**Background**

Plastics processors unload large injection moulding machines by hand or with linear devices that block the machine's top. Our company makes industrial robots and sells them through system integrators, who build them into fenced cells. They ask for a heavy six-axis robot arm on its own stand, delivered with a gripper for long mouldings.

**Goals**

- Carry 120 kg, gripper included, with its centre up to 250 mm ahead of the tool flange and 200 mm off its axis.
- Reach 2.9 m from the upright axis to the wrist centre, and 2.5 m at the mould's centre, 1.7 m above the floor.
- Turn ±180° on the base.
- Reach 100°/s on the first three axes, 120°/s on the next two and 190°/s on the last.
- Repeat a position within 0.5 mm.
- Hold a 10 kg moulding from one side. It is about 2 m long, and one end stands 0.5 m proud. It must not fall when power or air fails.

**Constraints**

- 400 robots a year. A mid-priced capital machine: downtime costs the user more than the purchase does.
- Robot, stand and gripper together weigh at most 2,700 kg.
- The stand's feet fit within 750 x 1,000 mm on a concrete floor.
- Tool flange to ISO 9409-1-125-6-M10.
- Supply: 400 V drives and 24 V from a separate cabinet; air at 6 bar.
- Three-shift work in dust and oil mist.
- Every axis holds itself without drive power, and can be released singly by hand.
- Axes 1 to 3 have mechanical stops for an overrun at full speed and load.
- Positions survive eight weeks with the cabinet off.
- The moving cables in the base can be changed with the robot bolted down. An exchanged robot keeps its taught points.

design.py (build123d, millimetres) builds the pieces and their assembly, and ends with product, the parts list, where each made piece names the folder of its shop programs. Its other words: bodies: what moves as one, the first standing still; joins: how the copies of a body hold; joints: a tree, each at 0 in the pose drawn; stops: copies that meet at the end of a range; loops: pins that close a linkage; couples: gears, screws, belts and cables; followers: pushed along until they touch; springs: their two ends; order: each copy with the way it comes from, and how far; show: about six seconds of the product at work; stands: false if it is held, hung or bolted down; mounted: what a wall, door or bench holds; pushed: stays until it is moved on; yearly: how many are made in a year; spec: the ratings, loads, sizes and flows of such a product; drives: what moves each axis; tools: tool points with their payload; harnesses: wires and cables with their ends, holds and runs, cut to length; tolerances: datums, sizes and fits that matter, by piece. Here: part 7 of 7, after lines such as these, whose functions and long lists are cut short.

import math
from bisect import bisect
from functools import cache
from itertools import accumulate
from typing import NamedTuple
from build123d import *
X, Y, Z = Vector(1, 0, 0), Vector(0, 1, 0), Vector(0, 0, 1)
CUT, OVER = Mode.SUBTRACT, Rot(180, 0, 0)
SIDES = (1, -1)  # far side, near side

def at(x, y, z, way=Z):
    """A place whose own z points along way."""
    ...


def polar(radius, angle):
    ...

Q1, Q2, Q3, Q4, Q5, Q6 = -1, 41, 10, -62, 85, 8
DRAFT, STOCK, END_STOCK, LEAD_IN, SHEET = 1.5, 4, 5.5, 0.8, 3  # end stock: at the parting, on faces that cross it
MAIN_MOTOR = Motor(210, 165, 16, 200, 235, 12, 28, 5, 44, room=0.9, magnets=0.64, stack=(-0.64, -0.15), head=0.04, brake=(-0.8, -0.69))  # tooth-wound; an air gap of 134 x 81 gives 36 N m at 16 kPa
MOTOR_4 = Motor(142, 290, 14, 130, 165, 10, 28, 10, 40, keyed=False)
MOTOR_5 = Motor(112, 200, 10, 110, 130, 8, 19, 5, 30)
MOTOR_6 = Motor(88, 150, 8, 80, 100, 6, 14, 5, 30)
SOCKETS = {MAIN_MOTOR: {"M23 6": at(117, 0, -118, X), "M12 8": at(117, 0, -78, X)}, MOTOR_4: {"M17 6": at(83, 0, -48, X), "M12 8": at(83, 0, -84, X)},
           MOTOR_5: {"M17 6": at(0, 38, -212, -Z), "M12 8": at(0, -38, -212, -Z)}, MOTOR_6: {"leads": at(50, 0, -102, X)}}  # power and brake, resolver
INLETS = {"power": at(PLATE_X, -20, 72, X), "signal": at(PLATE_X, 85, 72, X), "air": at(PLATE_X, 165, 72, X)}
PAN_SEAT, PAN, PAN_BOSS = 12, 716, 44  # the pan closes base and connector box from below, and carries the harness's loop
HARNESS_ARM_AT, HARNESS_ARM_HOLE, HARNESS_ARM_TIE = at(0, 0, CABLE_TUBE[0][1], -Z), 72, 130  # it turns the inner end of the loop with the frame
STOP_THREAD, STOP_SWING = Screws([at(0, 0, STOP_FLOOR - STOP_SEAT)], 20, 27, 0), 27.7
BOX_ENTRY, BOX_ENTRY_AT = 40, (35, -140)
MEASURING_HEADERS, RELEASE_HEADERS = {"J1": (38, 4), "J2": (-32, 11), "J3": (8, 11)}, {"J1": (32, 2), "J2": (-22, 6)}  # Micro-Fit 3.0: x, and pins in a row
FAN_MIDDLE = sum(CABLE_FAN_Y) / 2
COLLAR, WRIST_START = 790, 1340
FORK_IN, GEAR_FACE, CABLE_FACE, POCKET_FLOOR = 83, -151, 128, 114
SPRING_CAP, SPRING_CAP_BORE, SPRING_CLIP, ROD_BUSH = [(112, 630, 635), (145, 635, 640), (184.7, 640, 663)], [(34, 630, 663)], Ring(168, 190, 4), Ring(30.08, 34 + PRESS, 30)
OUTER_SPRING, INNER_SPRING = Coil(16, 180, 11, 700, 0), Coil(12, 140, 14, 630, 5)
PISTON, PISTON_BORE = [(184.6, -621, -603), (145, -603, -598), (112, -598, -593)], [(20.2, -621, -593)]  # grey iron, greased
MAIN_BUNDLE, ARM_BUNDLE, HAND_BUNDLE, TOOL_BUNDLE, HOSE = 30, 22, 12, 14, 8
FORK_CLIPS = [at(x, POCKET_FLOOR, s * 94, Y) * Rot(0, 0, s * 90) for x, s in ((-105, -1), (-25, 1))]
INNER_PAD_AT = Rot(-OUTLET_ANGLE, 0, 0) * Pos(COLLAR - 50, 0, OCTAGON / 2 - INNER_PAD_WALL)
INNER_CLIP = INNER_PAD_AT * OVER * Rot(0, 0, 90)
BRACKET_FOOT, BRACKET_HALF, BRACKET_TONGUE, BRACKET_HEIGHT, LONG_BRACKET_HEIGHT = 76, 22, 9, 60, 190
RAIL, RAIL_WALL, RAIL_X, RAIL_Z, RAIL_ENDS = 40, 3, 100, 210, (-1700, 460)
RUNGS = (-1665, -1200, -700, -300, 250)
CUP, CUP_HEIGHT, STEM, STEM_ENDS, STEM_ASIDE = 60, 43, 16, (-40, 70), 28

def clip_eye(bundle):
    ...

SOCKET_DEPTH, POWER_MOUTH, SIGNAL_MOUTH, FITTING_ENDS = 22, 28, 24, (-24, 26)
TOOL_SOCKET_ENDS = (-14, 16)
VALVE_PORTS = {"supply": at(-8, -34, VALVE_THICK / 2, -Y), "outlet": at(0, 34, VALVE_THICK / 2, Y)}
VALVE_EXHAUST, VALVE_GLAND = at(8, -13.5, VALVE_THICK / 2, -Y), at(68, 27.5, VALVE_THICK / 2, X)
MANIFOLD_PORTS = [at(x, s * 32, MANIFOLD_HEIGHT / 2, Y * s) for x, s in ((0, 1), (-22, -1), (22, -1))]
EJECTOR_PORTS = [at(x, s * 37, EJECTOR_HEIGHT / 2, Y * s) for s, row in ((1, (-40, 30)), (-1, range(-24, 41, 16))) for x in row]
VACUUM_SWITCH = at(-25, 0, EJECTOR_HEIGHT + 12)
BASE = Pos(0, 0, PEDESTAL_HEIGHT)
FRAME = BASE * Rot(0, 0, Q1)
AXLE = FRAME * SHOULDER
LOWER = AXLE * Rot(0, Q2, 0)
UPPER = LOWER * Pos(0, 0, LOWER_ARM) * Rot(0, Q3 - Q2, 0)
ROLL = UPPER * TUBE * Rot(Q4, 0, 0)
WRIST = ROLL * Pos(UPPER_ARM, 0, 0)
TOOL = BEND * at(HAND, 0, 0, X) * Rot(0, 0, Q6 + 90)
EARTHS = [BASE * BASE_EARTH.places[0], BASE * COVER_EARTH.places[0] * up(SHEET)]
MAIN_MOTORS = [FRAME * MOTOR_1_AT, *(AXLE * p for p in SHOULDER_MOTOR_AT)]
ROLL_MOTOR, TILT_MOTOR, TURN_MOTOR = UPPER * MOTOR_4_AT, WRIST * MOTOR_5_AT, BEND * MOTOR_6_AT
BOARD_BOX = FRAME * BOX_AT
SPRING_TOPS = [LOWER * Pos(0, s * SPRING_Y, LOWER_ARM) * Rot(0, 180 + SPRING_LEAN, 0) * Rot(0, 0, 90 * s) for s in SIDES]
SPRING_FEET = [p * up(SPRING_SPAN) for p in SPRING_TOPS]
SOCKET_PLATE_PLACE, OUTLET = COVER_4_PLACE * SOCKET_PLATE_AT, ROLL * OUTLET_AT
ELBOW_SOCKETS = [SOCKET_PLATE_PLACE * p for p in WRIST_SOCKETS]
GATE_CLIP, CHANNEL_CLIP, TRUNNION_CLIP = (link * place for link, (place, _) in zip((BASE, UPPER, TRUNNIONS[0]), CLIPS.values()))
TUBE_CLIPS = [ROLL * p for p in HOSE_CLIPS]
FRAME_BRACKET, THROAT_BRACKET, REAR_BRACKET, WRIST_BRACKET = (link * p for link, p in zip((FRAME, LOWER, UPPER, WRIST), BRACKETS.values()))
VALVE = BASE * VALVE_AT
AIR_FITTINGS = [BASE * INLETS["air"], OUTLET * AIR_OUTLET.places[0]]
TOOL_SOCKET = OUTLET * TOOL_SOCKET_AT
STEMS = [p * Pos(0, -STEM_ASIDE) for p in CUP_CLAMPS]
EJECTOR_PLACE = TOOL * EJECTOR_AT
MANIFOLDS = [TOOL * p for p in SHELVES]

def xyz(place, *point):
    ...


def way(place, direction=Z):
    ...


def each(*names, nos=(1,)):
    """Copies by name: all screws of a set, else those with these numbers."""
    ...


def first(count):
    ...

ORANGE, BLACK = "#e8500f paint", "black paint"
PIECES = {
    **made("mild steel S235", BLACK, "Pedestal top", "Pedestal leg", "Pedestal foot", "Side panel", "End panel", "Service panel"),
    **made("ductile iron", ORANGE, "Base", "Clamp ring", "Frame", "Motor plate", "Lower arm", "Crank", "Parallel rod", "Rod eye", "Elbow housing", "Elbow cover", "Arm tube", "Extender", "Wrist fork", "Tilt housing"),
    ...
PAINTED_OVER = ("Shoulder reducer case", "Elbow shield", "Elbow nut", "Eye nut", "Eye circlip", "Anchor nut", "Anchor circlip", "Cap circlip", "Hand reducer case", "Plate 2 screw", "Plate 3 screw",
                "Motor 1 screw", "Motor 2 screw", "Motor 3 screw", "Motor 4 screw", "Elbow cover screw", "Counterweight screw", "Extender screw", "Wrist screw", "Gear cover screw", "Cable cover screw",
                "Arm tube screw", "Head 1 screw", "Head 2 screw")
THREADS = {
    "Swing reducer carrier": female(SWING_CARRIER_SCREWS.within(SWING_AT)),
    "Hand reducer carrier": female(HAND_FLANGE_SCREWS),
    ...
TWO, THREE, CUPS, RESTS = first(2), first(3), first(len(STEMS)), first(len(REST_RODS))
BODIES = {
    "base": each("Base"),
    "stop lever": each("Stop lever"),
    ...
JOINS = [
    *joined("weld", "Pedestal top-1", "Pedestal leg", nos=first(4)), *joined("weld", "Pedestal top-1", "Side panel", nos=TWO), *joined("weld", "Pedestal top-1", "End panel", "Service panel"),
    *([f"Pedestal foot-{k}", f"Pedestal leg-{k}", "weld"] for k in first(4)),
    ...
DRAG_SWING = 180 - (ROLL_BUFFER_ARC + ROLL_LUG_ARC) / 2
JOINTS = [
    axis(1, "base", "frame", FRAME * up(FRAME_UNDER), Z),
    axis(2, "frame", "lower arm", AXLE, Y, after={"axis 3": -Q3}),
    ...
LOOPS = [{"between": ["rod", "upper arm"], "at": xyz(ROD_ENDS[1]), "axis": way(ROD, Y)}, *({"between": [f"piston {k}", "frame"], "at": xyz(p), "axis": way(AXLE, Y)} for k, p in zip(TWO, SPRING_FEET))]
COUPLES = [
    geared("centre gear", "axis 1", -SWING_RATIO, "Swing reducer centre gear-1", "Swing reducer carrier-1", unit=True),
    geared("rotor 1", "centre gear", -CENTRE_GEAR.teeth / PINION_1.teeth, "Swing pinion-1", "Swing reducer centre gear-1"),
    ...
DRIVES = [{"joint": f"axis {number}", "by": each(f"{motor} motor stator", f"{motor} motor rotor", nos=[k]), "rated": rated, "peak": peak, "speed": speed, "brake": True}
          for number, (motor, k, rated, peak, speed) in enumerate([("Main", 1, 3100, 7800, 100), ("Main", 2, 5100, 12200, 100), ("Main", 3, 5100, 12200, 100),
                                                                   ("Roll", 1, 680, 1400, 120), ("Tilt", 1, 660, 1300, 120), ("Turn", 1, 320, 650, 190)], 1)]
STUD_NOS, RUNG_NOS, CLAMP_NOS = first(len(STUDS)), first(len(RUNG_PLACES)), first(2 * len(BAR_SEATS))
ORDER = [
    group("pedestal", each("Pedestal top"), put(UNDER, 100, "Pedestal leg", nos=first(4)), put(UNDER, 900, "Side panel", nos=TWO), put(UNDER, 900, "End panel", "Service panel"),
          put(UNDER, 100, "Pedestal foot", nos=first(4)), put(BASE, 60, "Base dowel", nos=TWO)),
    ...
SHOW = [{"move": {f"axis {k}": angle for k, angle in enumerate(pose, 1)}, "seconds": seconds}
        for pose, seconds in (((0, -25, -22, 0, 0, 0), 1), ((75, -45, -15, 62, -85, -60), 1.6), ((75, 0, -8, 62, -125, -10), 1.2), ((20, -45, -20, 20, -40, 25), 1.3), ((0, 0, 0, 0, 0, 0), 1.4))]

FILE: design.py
# ---------------------------------------------------------------- wiring
# The control cabinet is left out; its drives limit each motor's current and heating, and its two stop chains drop the motor contactors and the release line.
# Motor rails: six servo drives, 400 V three-phase, through the power socket. Motors 1 to 3 take 14 A (34 A peak) on 4 x 4, motors 4 to 6 up to 4 A (10 A peak) on 4 x 0.75.
# From the elbow on, motor 6 has fine-stranded 600 V wires in a sleeve of their own, which roll with its loop in the wrist.
# Brake rail: 24 V, 3.3 A, and the release line, both fused at 4 A in the cabinet, from the power socket to J1 of the brake board. Its J2 feeds each brake (0.7 A on axes 1 to 3, 0.4 A on 4 to 6) on 2 x 0.34.
# Logic rail: 24 V, 0.3 A, and the RS-422 line, from the signal socket to J1 of the measurement board; its cell keeps the turns counted without it. J2 and J3 excite and read the six resolvers
# on screened pairs of 0.14; the seventh core of each cable is its screen's drain, which has a pin in every plug and is earthed in the board box.
# Earth: the leading contact of the power socket, its frame and its earth pins are one; from there to each motor, and to a screw each on base and connector cover. The pedestal is bonded by its bare top face.
# Air: 6 bar to the valve in the base (24 V, 0.13 A, from an output of the controller), then to the outlet on the tube and the gripper's ejector. The valve is open at rest, and the ejector's non-return valve
# keeps the vacuum without air: the cups let go only while the controller drives both this valve and the ejector's vent valve. Vent valve and vacuum switch are on 4 x 0.25 from the signal socket.

def end(on, by, place, z=0, **more):
    return {"on": on, "by": by, "at": xyz(place, 0, 0, z), "out": way(place), "row": way(place, X), **more}


def angled(place):
    """An elbow or angled plug that leads forward along the tube."""
    return {"exit": way(place, X), "row": way(place, Y)}


def clipped(copy, place, bundle):
    return {"by": copy, "at": xyz(place * clip_eye(bundle)), "along": way(place, Y)}


def tied(copy, place, bundle, height=BRACKET_HEIGHT):
    return {"tie": copy, "at": xyz(place, -bundle / 2, 0, height - 20), "along": way(place)}


def breakout(place, *point, direction=Z):
    return {"at": xyz(place, *point), "along": way(place, direction)}


def cable(kind, start, stop, nets, pins, far_pins, colours, amps):
    return {"kind": kind, "from": start, "to": stop, "cores": [[net, str(a), str(b), colour, 0 if net == "PE" else amps] for net, a, b, colour in zip(nets, pins, far_pins, colours.split())]}


def hose(start, stop, d=HOSE, colour="black"):
    return {"kind": f"{colour} PU hose {d}x{d - 2}", "d": d, "from": start, "to": stop}


def in_pocket(*points):
    """Points in the fork's cable pocket, from their x and z."""
    return [xyz(WRIST, x, POCKET_FLOOR + HAND_BUNDLE, z) for x, z in points]


def sleeved(*via):
    return {"via": list(via), "cover": "braid"}


def motor_cable(k, start, pins, stop, far_pins=first(4)):
    return cable(f"4x{4 if k <= 3 else 0.75} robot cable", start, stop, (f"U{k}", f"V{k}", f"W{k}", "PE"), pins, far_pins, "brown black grey green-yellow", 14 if k <= 3 else 4)


def brake_cable(k, start, pins, stop, far_pins=(5, 6)):
    return cable("2x0.34 robot cable", start, stop, (f"BRAKE{k}", "0V"), pins, far_pins, "red blue", 0.7 if k <= 3 else 0.4)


def resolver_cable(k, start, pins, stop, far_pins=first(7)):
    return cable(SCREENED, start, stop, ("EXC_A" if k <= 3 else "EXC_B", "GND", f"SIN{k}", "MID", f"COS{k}", "MID", "GND"), pins, far_pins, SIGNAL_COLOURS, 0.05)


def tool_cable(start, pins, stop):
    return cable("4x0.25 robot cable", start, stop, ("TOOL_24V", "VENT", "TOOL_0V", "PART_HELD"), pins, first(4), "brown white blue black", 0.2)


def at_motor(k):
    """Where the motor, brake and resolver cables of an axis end."""
    return [(f"motor {k}", first(4)), (f"motor {k}", (5, 6)), (f"resolver {k}", first(7))]


def at_leads(_):
    return [("leads", first(4)), ("leads", (5, 6)), ("leads", range(7, 14))]


def at_elbow(k):
    power, signal = ([pin + count * (k - 5) for pin in first(count)] for count in (6, 7))
    return [("elbow power", power[:4]), ("elbow power", power[4:]), ("elbow signal", signal)]


def at_source(k):
    place = (k - 1) % 3
    return [("power", range(4 * k - 3, 4 * k + 1)), ("brakes", (k, k + 6)),
            ("main resolvers" if k <= 3 else "wrist resolvers", [3 * place + pin for pin in (1, 12, 2, 13, 3, 14)] + [SCREEN_PINS[place]])]


def axis_cables(k, start, stop):
    return [kind(k, *a, *b) for kind, a, b in zip((motor_cable, brake_cable, resolver_cable), start(k), stop(k))]


def hand_wires(start, stop):
    """The single wires of motor 6 and its brake."""
    return [[net, f"{cores['from']}.{pin}", f"{cores['to']}.{far_pin}", f"0.75 mm2 {colour} flex 600 V", amps] for cores in axis_cables(6, start, stop)[:2] for net, pin, far_pin, colour, amps in cores["cores"]]


def motor_ends(*axes):
    return {f"{name} {k}": end(copy, plug, place * socket, **PLUG_DETAILS.get(k, {}))
            for k, (copy, motor, place) in enumerate(SERVOS, 1) if k in axes for name, (plug, socket) in zip(("motor", "resolver"), SOCKETS[motor].items())}


SERVOS = [*((f"Main motor case-{k}", MAIN_MOTOR, p) for k, p in zip(THREE, MAIN_MOTORS)), ("Roll motor case-1", MOTOR_4, ROLL_MOTOR), ("Tilt motor case-1", MOTOR_5, TILT_MOTOR), ("Turn motor case-1", MOTOR_6, TURN_MOTOR)]
SCREENED, SIGNAL_COLOURS, SCREEN_PINS = "7x0.14 screened robot cable", "white brown green yellow grey pink black", (10, 11, 21)
PLUG_DETAILS = {2: {"keyed": "label"}, 3: {"keyed": "label"}, 4: {"exit": way(UPPER, Y), "row": way(UPPER, X)}}
ELBOW_PLUGS = list(zip(("elbow power", "elbow signal"), ("Elbow power socket-1", "Elbow signal socket-1"), ("M23 12", "M23 17"), ELBOW_SOCKETS))
SWING_LOOP = [(245 - 8 * k, -30 - 50 * k) for k in range(12)]  # radius and angle: it winds and unwinds on the pan, so that axis 1 bends the harness and doesn't twist it
ROBOT_HARNESS = {
    "name": "Robot", "after": "Flange dowel-2",
    "ends": {
        "power": end("Connector cover-1", "heavy-duty", BASE * INLETS["power"] * OVER, SOCKET_DEPTH, drawn="Power socket-1", amps=16),
        "signal": end("Connector cover-1", "M23 12", BASE * INLETS["signal"] * OVER, SOCKET_DEPTH, drawn="Signal socket-1"),
        **{name: {"on": screw, "by": "ring M6", "at": xyz(p), "out": way(BASE, out), "row": way(p)}
           for name, screw, out, p in zip(("base earth", "cover earth"), ("Earth screw-1", "Cover earth screw-1"), (X, -Z), EARTHS)},
        "valve outlet": end("Air valve-1", "fitting", VALVE * VALVE_PORTS["outlet"]),
        "valve coil": end("Air valve-1", "lead", VALVE * VALVE_GLAND),
        "air out": end("Air fitting-2", "fitting", AIR_FITTINGS[1] * OVER, -FITTING_ENDS[0], **angled(OUTLET)),
        "tool out": end("Tool socket-1", "M12 4", TOOL_SOCKET * OVER, -TOOL_SOCKET_ENDS[0], **angled(OUTLET * Rot(0, 0, 35))),
        **{name: {"board": "Measurement board-1", "ref": ref} for name, ref in zip(("serial", "main resolvers", "wrist resolvers"), MEASURING_HEADERS)},
        **{name: {"board": "Brake board-1", "ref": ref} for name, ref in zip(("brake supply", "brakes"), RELEASE_HEADERS)},
        **{name: end("Socket plate-1", plug, place * OVER, SOCKET_DEPTH, drawn=socket) for name, socket, plug, place in ELBOW_PLUGS},
        **motor_ends(1, 2, 3, 4),
    },
    "holds": {
        "gate": clipped("Gate clip-1", GATE_CLIP, MAIN_BUNDLE),
        "arm": {"tie": "Harness arm-1", **breakout(FRAME * HARNESS_ARM_AT, 0, -HARNESS_ARM_TIE, SHEET + MAIN_BUNDLE / 2, direction=X)},
        "frame": tied("Cable bracket-1", FRAME_BRACKET, MAIN_BUNDLE),
        "fan": breakout(FRAME, 0, 0, 390),
        "box": breakout(BOARD_BOX, 20, -70, 38, direction=Y),
        "throat": tied("Cable bracket-2", THROAT_BRACKET, ARM_BUNDLE),
        "channel": clipped("Channel clip-1", CHANNEL_CLIP, ARM_BUNDLE),
        "elbow": breakout(UPPER, -250, 110, 40, direction=Y),
        "rear": tied("Cable bracket-3", REAR_BRACKET * Pos(0, BRACKET_TONGUE), TOOL_BUNDLE),
        "tube": clipped("Inner clip-1", ROLL * INNER_CLIP, TOOL_BUNDLE),
    },
    "runs": [
        *([name, length, "gate"] for name, length in (("power", 160), ("signal", 185), ("valve outlet", 108))),
        *(["power", length, name] for name, length in (("base earth", 170), ("cover earth", 220), ("valve coil", 160))),
        sleeved("gate", 1760, *(xyz(BASE, *polar(*p), PAN_SEAT + 18) for p in SWING_LOOP), "arm"),
        sleeved("arm", 510, xyz(FRAME, 62, 78, 44), xyz(FRAME, 24, 18, 44), xyz(FRAME, -14, -10, 94), xyz(FRAME, -5, 0, 250), "frame"),
        ["frame", 31, "fan"],
        ["fan", 400, xyz(FRAME, 30, -30, 480), xyz(FRAME, 100, 20, 500), xyz(FRAME, 90, 80, 445), "motor 1"],
        ["fan", 245, xyz(FRAME, 35, 0, 440), xyz(FRAME, 60, 55, 410), "resolver 1"],
        *(["fan", length, xyz(FRAME, 90, s * 70, 490), xyz(FRAME, 190, s * 230, 505), f"{name} {k}"] for k, s in zip((2, 3), SIDES) for name, length in (("motor", 565), ("resolver", 550))),
        sleeved("fan", 510, xyz(FRAME, -30, -70, 500), xyz(FRAME, -100, -150, 455), xyz(BOARD_BOX, *BOX_ENTRY_AT, -50), xyz(BOARD_BOX, *BOX_ENTRY_AT, 18), "box"),
        *(["box", length, name] for name, length in (("serial", 100), ("main resolvers", 115), ("wrist resolvers", 100), ("brake supply", 97), ("brakes", 110))),
        sleeved("fan", 1340, xyz(FRAME, 60, 25, 590), xyz(AXLE, -40, FAN_MIDDLE, -60), xyz(LOWER, 0, FAN_MIDDLE, 45), xyz(LOWER, 5, FAN_MIDDLE, 230), xyz(LOWER, 0, 0, 700), "throat"),
        ["throat", 455, xyz(UPPER, -50, 0, -40), "channel"],
        *(["channel", length, xyz(UPPER, -245, -50, 26), xyz(UPPER, -200, -105, 28), f"{name} 4"] for name, length in (("motor", 355), ("resolver", 375))),
        sleeved("channel", 180, xyz(UPPER, -235, 45, 26), "elbow"),
        *(sleeved("elbow", length, xyz(UPPER, -250, 190, 130), xyz(place, 0, 0, -110), name) for (name, _, _, place), length in zip(ELBOW_PLUGS, (335, 295))),
        sleeved("elbow", 520, xyz(UPPER, -330, 170, 50), xyz(UPPER, -500, 90, 130), "rear"),
        sleeved("rear", 1200, xyz(ROLL, -300, 0, 20), xyz(ROLL, 130, 15, 22), xyz(ROLL * INNER_PAD_AT, -150, 0, -28), "tube"),
        ["tube", 500, xyz(ROLL * INNER_PAD_AT, 50, -30, -12), xyz(OUTLET, 355, 10, -30), xyz(OUTLET, 110, 0, -35), "air out"],
        ["tube", 490, xyz(ROLL * INNER_PAD_AT, 35, -22, -12), xyz(OUTLET, 345, 35, -35), xyz(OUTLET, 70, 30, -40), "tool out"],
    ],
    "cables": [
        *(each_cable for k in first(6) for each_cable in axis_cables(k, at_source, at_motor if k <= 4 else at_elbow)),
        cable("4x0.75 robot cable", "power", "brake supply", ("+24V", "0V", "RELEASE", "0V"), range(25, 29), first(4), "red blue white black", 3.3),
        cable(SCREENED, "signal", "serial", ("+24V_IN", "GND", "TX+", "TX-", "RX+", "RX-", "GND"), first(7), first(7), SIGNAL_COLOURS, 0.3),
        tool_cable("signal", range(8, 12), "tool out"),
        cable("2x0.34 cable", "power", "valve coil", ("AIR_OFF", "0V"), (31, 32), TWO, "red blue", 0.13),
        hose("valve outlet", "air out"),
    ],
    "wires": [["PE", f"power.{pin}", f"{name} earth.1", "4 mm2 green-yellow flex"] for pin, name in (("PE1", "base"), ("PE2", "cover"))],
}
WRIST_FITTED = {"after": "Wrist screw-4"}
HAND_PAIRS = [(name, plug, WRIST * Plane((-15, POCKET_FLOOR + 9, z), Z, X).location)
              for name, plug, z in (("motor 6", "Mini-Fit 2x3", -81), ("resolver 6", "Micro-Fit 2x4", -99))]  # they lie on the pocket's floor, under the cable cover
WRIST_HARNESS = {  # it is tied and plugged on the bench; a cord draws its two plugs back through the tube as the wrist goes on
    "name": "Wrist", "after": "Hand reducer screw-1",
    "ends": {**{name: end(socket, plug, place, SIGNAL_MOUTH, **WRIST_FITTED) for name, socket, plug, place in ELBOW_PLUGS}, **motor_ends(5),
             **{name: end("Wrist fork-1", plug, place * OVER, mates=f"Hand.{name}") for name, plug, place in HAND_PAIRS}},
    "holds": {
        "rear": {**tied("Cable bracket-3", REAR_BRACKET * Pos(0, -BRACKET_TONGUE, 8), 17), **WRIST_FITTED},
        "wrist": tied("Wrist cable bracket-1", WRIST_BRACKET, 17, LONG_BRACKET_HEIGHT),
        "fork": clipped("Fork clip-1", WRIST * FORK_CLIPS[0], HAND_BUNDLE),
    },
    "runs": [
        *(sleeved(name, 355, xyz(SOCKET_PLATE_PLACE, 110, 0, 190), "rear") for name, *_ in ELBOW_PLUGS),
        sleeved("rear", 1555, xyz(ROLL, -300, 0, 0), xyz(ROLL, 130, 0, 0), "wrist"),
        *(["wrist", length, xyz(TILT_MOTOR, 34, s * 26, -325), f"{name} 5"] for name, length, s in (("motor", 125, 1), ("resolver", 145, -1))),
        sleeved("wrist", 655, *(xyz(WRIST, *p) for p in ((-520, 68, 0), (-320, 68, 0), (-224, 84, -14), (-170, 121, -70))), "fork"),
        *(["fork", 85, name] for name, *_ in HAND_PAIRS),
    ],
    "cables": axis_cables(5, at_elbow, at_motor) + axis_cables(6, at_elbow, at_motor)[2:],
    "wires": hand_wires(at_elbow, at_motor),
}
HAND_HARNESS = {  # the leads of motor 6 turn with the trunnion as far as its clip; from there a U of radius 70 rolls in the fork's pocket, so that axis 5 bends them and doesn't twist them
    "name": "Hand", "after": "Hand reducer screw-1",
    "ends": {**{name: end("Wrist fork-1", plug, place, mates=f"Wrist.{name}") for name, plug, place in HAND_PAIRS},
             "leads": end("Turn motor case-1", "lead", TURN_MOTOR * SOCKETS[MOTOR_6]["leads"], pitch=1)},
    "holds": {"fork": clipped("Fork clip-2", WRIST * FORK_CLIPS[1], HAND_BUNDLE), "trunnion": clipped("Trunnion clip-1", TRUNNION_CLIP, HAND_BUNDLE)},
    "runs": [
        *(sleeved(name, length, *in_pocket(*(polar(radius, a) for a in (-45, 0, 45))), "fork") for (name, *_), length, radius in zip(HAND_PAIRS, (310, 350), (86, 98))),
        sleeved("fork", 490, *in_pocket((-110, 94), (-170, 70), (-190, 20), (-165, -35), (-100, -55), (0, -54)), "trunnion"),
        sleeved("trunnion", 168, xyz(WRIST, 42, 134, -8), xyz(WRIST, 14, 128, 10), xyz(WRIST, 0, 90, 0), "leads"),
    ],
    "cables": axis_cables(6, at_motor, at_leads)[2:],
    "wires": hand_wires(at_motor, at_leads),
}
VALVE_HARNESS = {
    "name": "Valve supply", "after": "Air valve-1",
    "ends": {"inlet": end("Air fitting-1", "fitting", AIR_FITTINGS[0] * OVER, -FITTING_ENDS[0]), "valve": end("Air valve-1", "fitting", VALVE * VALVE_PORTS["supply"])},
    "runs": [["inlet", 155, "valve"]],
    "cables": [hose("inlet", "valve")],
}
AIR_HARNESS = {
    "name": "Gripper supply",
    "ends": {"outlet": end("Air fitting-2", "fitting", AIR_FITTINGS[1], FITTING_ENDS[1]), "ejector": end("Ejector-1", "fitting", EJECTOR_PLACE * EJECTOR_PORTS[0]),
             "socket": end("Tool socket-1", "M12 4", TOOL_SOCKET, TOOL_SOCKET_ENDS[1]), "switch": end("Ejector-1", "M12 4", EJECTOR_PLACE * VACUUM_SWITCH)},
    "holds": {**{f"clip {k}": clipped(f"Hose clip-{k}", p, TOOL_BUNDLE) for k, p in zip(THREE, TUBE_CLIPS)},
              "rung": {"tie": "Gripper rung-5", **breakout(TOOL, -55, RUNGS[-1], RAIL_Z - (RAIL + TOOL_BUNDLE) / 2, direction=X)}},
    "runs": [["outlet", 245, "clip 1"], ["socket", 285, "clip 1"], {"via": ["clip 1", 375, xyz(ROLL, COLLAR, 0, 114), "clip 2", 250, "clip 3"], "cover": "spiral"},
             {"via": ["clip 3", 1760, *(xyz(WRIST, *p) for p in ((-400, 0, 135), (-250, -40, 220), (-80, -220, 220), (0, -380, 0), (-20, -360, -250))), xyz(TOOL, -190, RUNGS[-1], RAIL_Z - 40), "rung"], "cover": "spiral"},
             ["rung", 280, xyz(TOOL, 10, 215, RAIL_Z - 15), "ejector"], ["rung", 265, xyz(TOOL, 10, 210, RAIL_Z), xyz(TOOL, -10, 180, RAIL_Z + 80), "switch"]],
    "cables": [hose("outlet", "ejector"), tool_cable("socket", first(4), "switch")],
}


def vacuum_harness(name, hoses, runs, ties=()):
    """Yellow hoses between some of the gripper's ports; ties hold them to a rail."""
    return {"name": name, "ends": {port: VACUUM_PORTS[port] for pair in hoses for port in pair}, "runs": runs, "cables": [hose(*pair, 6, "yellow") for pair in hoses],
            "holds": {f"tie {k}": {"tie": "Gripper rail-1", **breakout(TOOL * at(RAIL_X, y, RAIL_Z - RAIL / 2 - r, Y))} for k, (y, r) in enumerate(ties, 1)}}


def one_hose(name, start, length, points, stop):
    return vacuum_harness(name, [(start, stop)], [[start, length, *(xyz(TOOL, *p) for p in points), stop]])


VACUUM_PORTS = {**{f"port {k}": end("Ejector-1", "fitting", EJECTOR_PLACE * p) for k, p in enumerate(EJECTOR_PORTS[1:], 1)},
                **{f"cup {k}": end(f"Cup stem-{k}", "fitting", p * OVER, -STEM_ENDS[0]) for k, p in zip(CUPS, STEMS)},
                **{f"{name} {port}": end(f"Manifold-{k}", "fitting", place * p) for k, name, place in zip(TWO, ("head", "foot"), MANIFOLDS) for port, p in zip(("in", "left", "right"), MANIFOLD_PORTS)}}
RAIL_HOSES = [*((f"port {k - 1}", f"cup {k}") for k in CUPS[2:6]), ("port 6", "foot in")]
FLOOR_LINES = (("power", "Power socket-1", "heavy-duty", POWER_MOUTH, "grey ready-made power cable", 28, 0), ("signal", "Signal socket-1", "M23 12", SIGNAL_MOUTH, "grey ready-made signal cable", 12, 45),
               ("air", "Air fitting-1", "fitting", FITTING_ENDS[1], "grey PU hose 8x6", HOSE, 80))
HARNESSES = [
    VALVE_HARNESS, ROBOT_HARNESS, WRIST_HARNESS, HAND_HARNESS, AIR_HARNESS,
    one_hose("Head supply", "port 1", 420, [(30, 215, 245), (30, 290, 245), (15, 420, 205), (0, 465, 230)], "head in"),
    one_hose("Left front cup", "head left", 510, [(-40, 462, 450), (-170, 420, 570)], "cup 1"), one_hose("Right front cup", "head right", 455, [(40, 462, 450), (150, 420, 570)], "cup 2"),
    vacuum_harness("Rail cups", RAIL_HOSES, [*([port, 372, xyz(TOOL, 45, -90, RAIL_Z - 5), xyz(TOOL, 75, -165, RAIL_Z - 32), "tie 1"] for port, _ in RAIL_HOSES), {"via": ["tie 1", 525, "tie 2", 365, "tie 3"], "cover": "ties"},
                                             *([f"tie {(k - 1) // 2}", length, f"cup {k}"] for k, length in zip(CUPS[2:], (325, 265, 410, 370))), ["tie 3", 285, xyz(TOOL, 50, -1235, RAIL_Z - 32), "foot in"]],
                   ((-240, 8), (-760, 6.5), (-1120, 3.5))),
    one_hose("Left foot cup", "foot left", 355, [(-30, -1470, 205), (-65, -1515, 150), (-130, -1580, 135)], "cup 7"), one_hose("Right foot cup", "foot right", 470, [(35, -1470, 205), (110, -1515, 145), (265, -1580, 130)], "cup 8"),
    *({"name": f"Floor {name}",
       "ends": {"robot": end(socket, plug, BASE * INLETS[name], mouth, amps=16), "cabinet": {"by": "open", "at": [470 + aside, 780, d / 2], "out": [0, -1, 0]}},
       "runs": [["robot", 1600, [770, 40 + 2 * aside, 800], [490 + aside, 250, 200], [470 + aside, 520, d / 2], "cabinet"]],
       "cables": [{"kind": kind, "d": d, "from": "robot", "to": "cabinet"}]} for name, socket, plug, mouth, kind, d, aside in FLOOR_LINES),
]

product = {
    "name": "Six-axis industrial robot, 2.9 m and 120 kg, on a pedestal",
    "yearly": 400,
    "pieces": {name: {**entry, **({"threads": THREADS[name]} if name in THREADS else {}), **({"finish": ORANGE} if name in PAINTED_OVER else {})} for name, entry in PIECES.items()},
    "bodies": BODIES,
    "joins": JOINS,
    "joints": JOINTS,
    "loops": LOOPS,
    "couples": COUPLES,
    "followers": [{"joint": "stop lever", "between": ["Stop lever-1", "Frame-1"], "pushed": True}, {"joint": "drag ring", "between": ["Roll buffer-1", "Elbow cover-1"], "pushed": True}],
    "stops": [{"joint": "stop lever", "at": s * STOP_SWING, "between": ["Stop lever-1", "Stop block-1"]} for s in SIDES]
    + [{"joint": "drag ring", "at": Q4 + s * DRAG_SWING, "between": ["Roll buffer-1", "Tube gear-1"]} for s in SIDES],
    "springs": [{"copy": f"{name}-{k}", "from": [f"piston {k}", xyz(foot, 0, 0, PISTON[0][2] + coil.step)], "to": [f"spring case {k}", xyz(top, 0, 0, SPRING_CAP[-1][1] - coil.step)]}
                for name, coil in (("Balancing spring", OUTER_SPRING), ("Inner spring", INNER_SPRING)) for k, top, foot in zip(TWO, SPRING_TOPS, SPRING_FEET)],
    "drives": DRIVES,
    "tools": [{"on": "Tool flange-1", "at": xyz(TOOL), "payload_kg": 120}],
    "harnesses": HARNESSES,
    "order": ORDER,
    "show": SHOW,
    "stands": False,  # it is bolted down in a fenced cell
    "mounted": each("Pedestal foot", nos=first(4)) + each("Floor stud", nos=STUD_NOS),
    "tolerances": {"together": [["Elbow housing", "Elbow cover"], ["Wrist fork", "Gear cover"]]},  # each cover is reamed with its housing, and stays with it
    "spec": {"grams": 2010000 + 220000 + 15000},
}
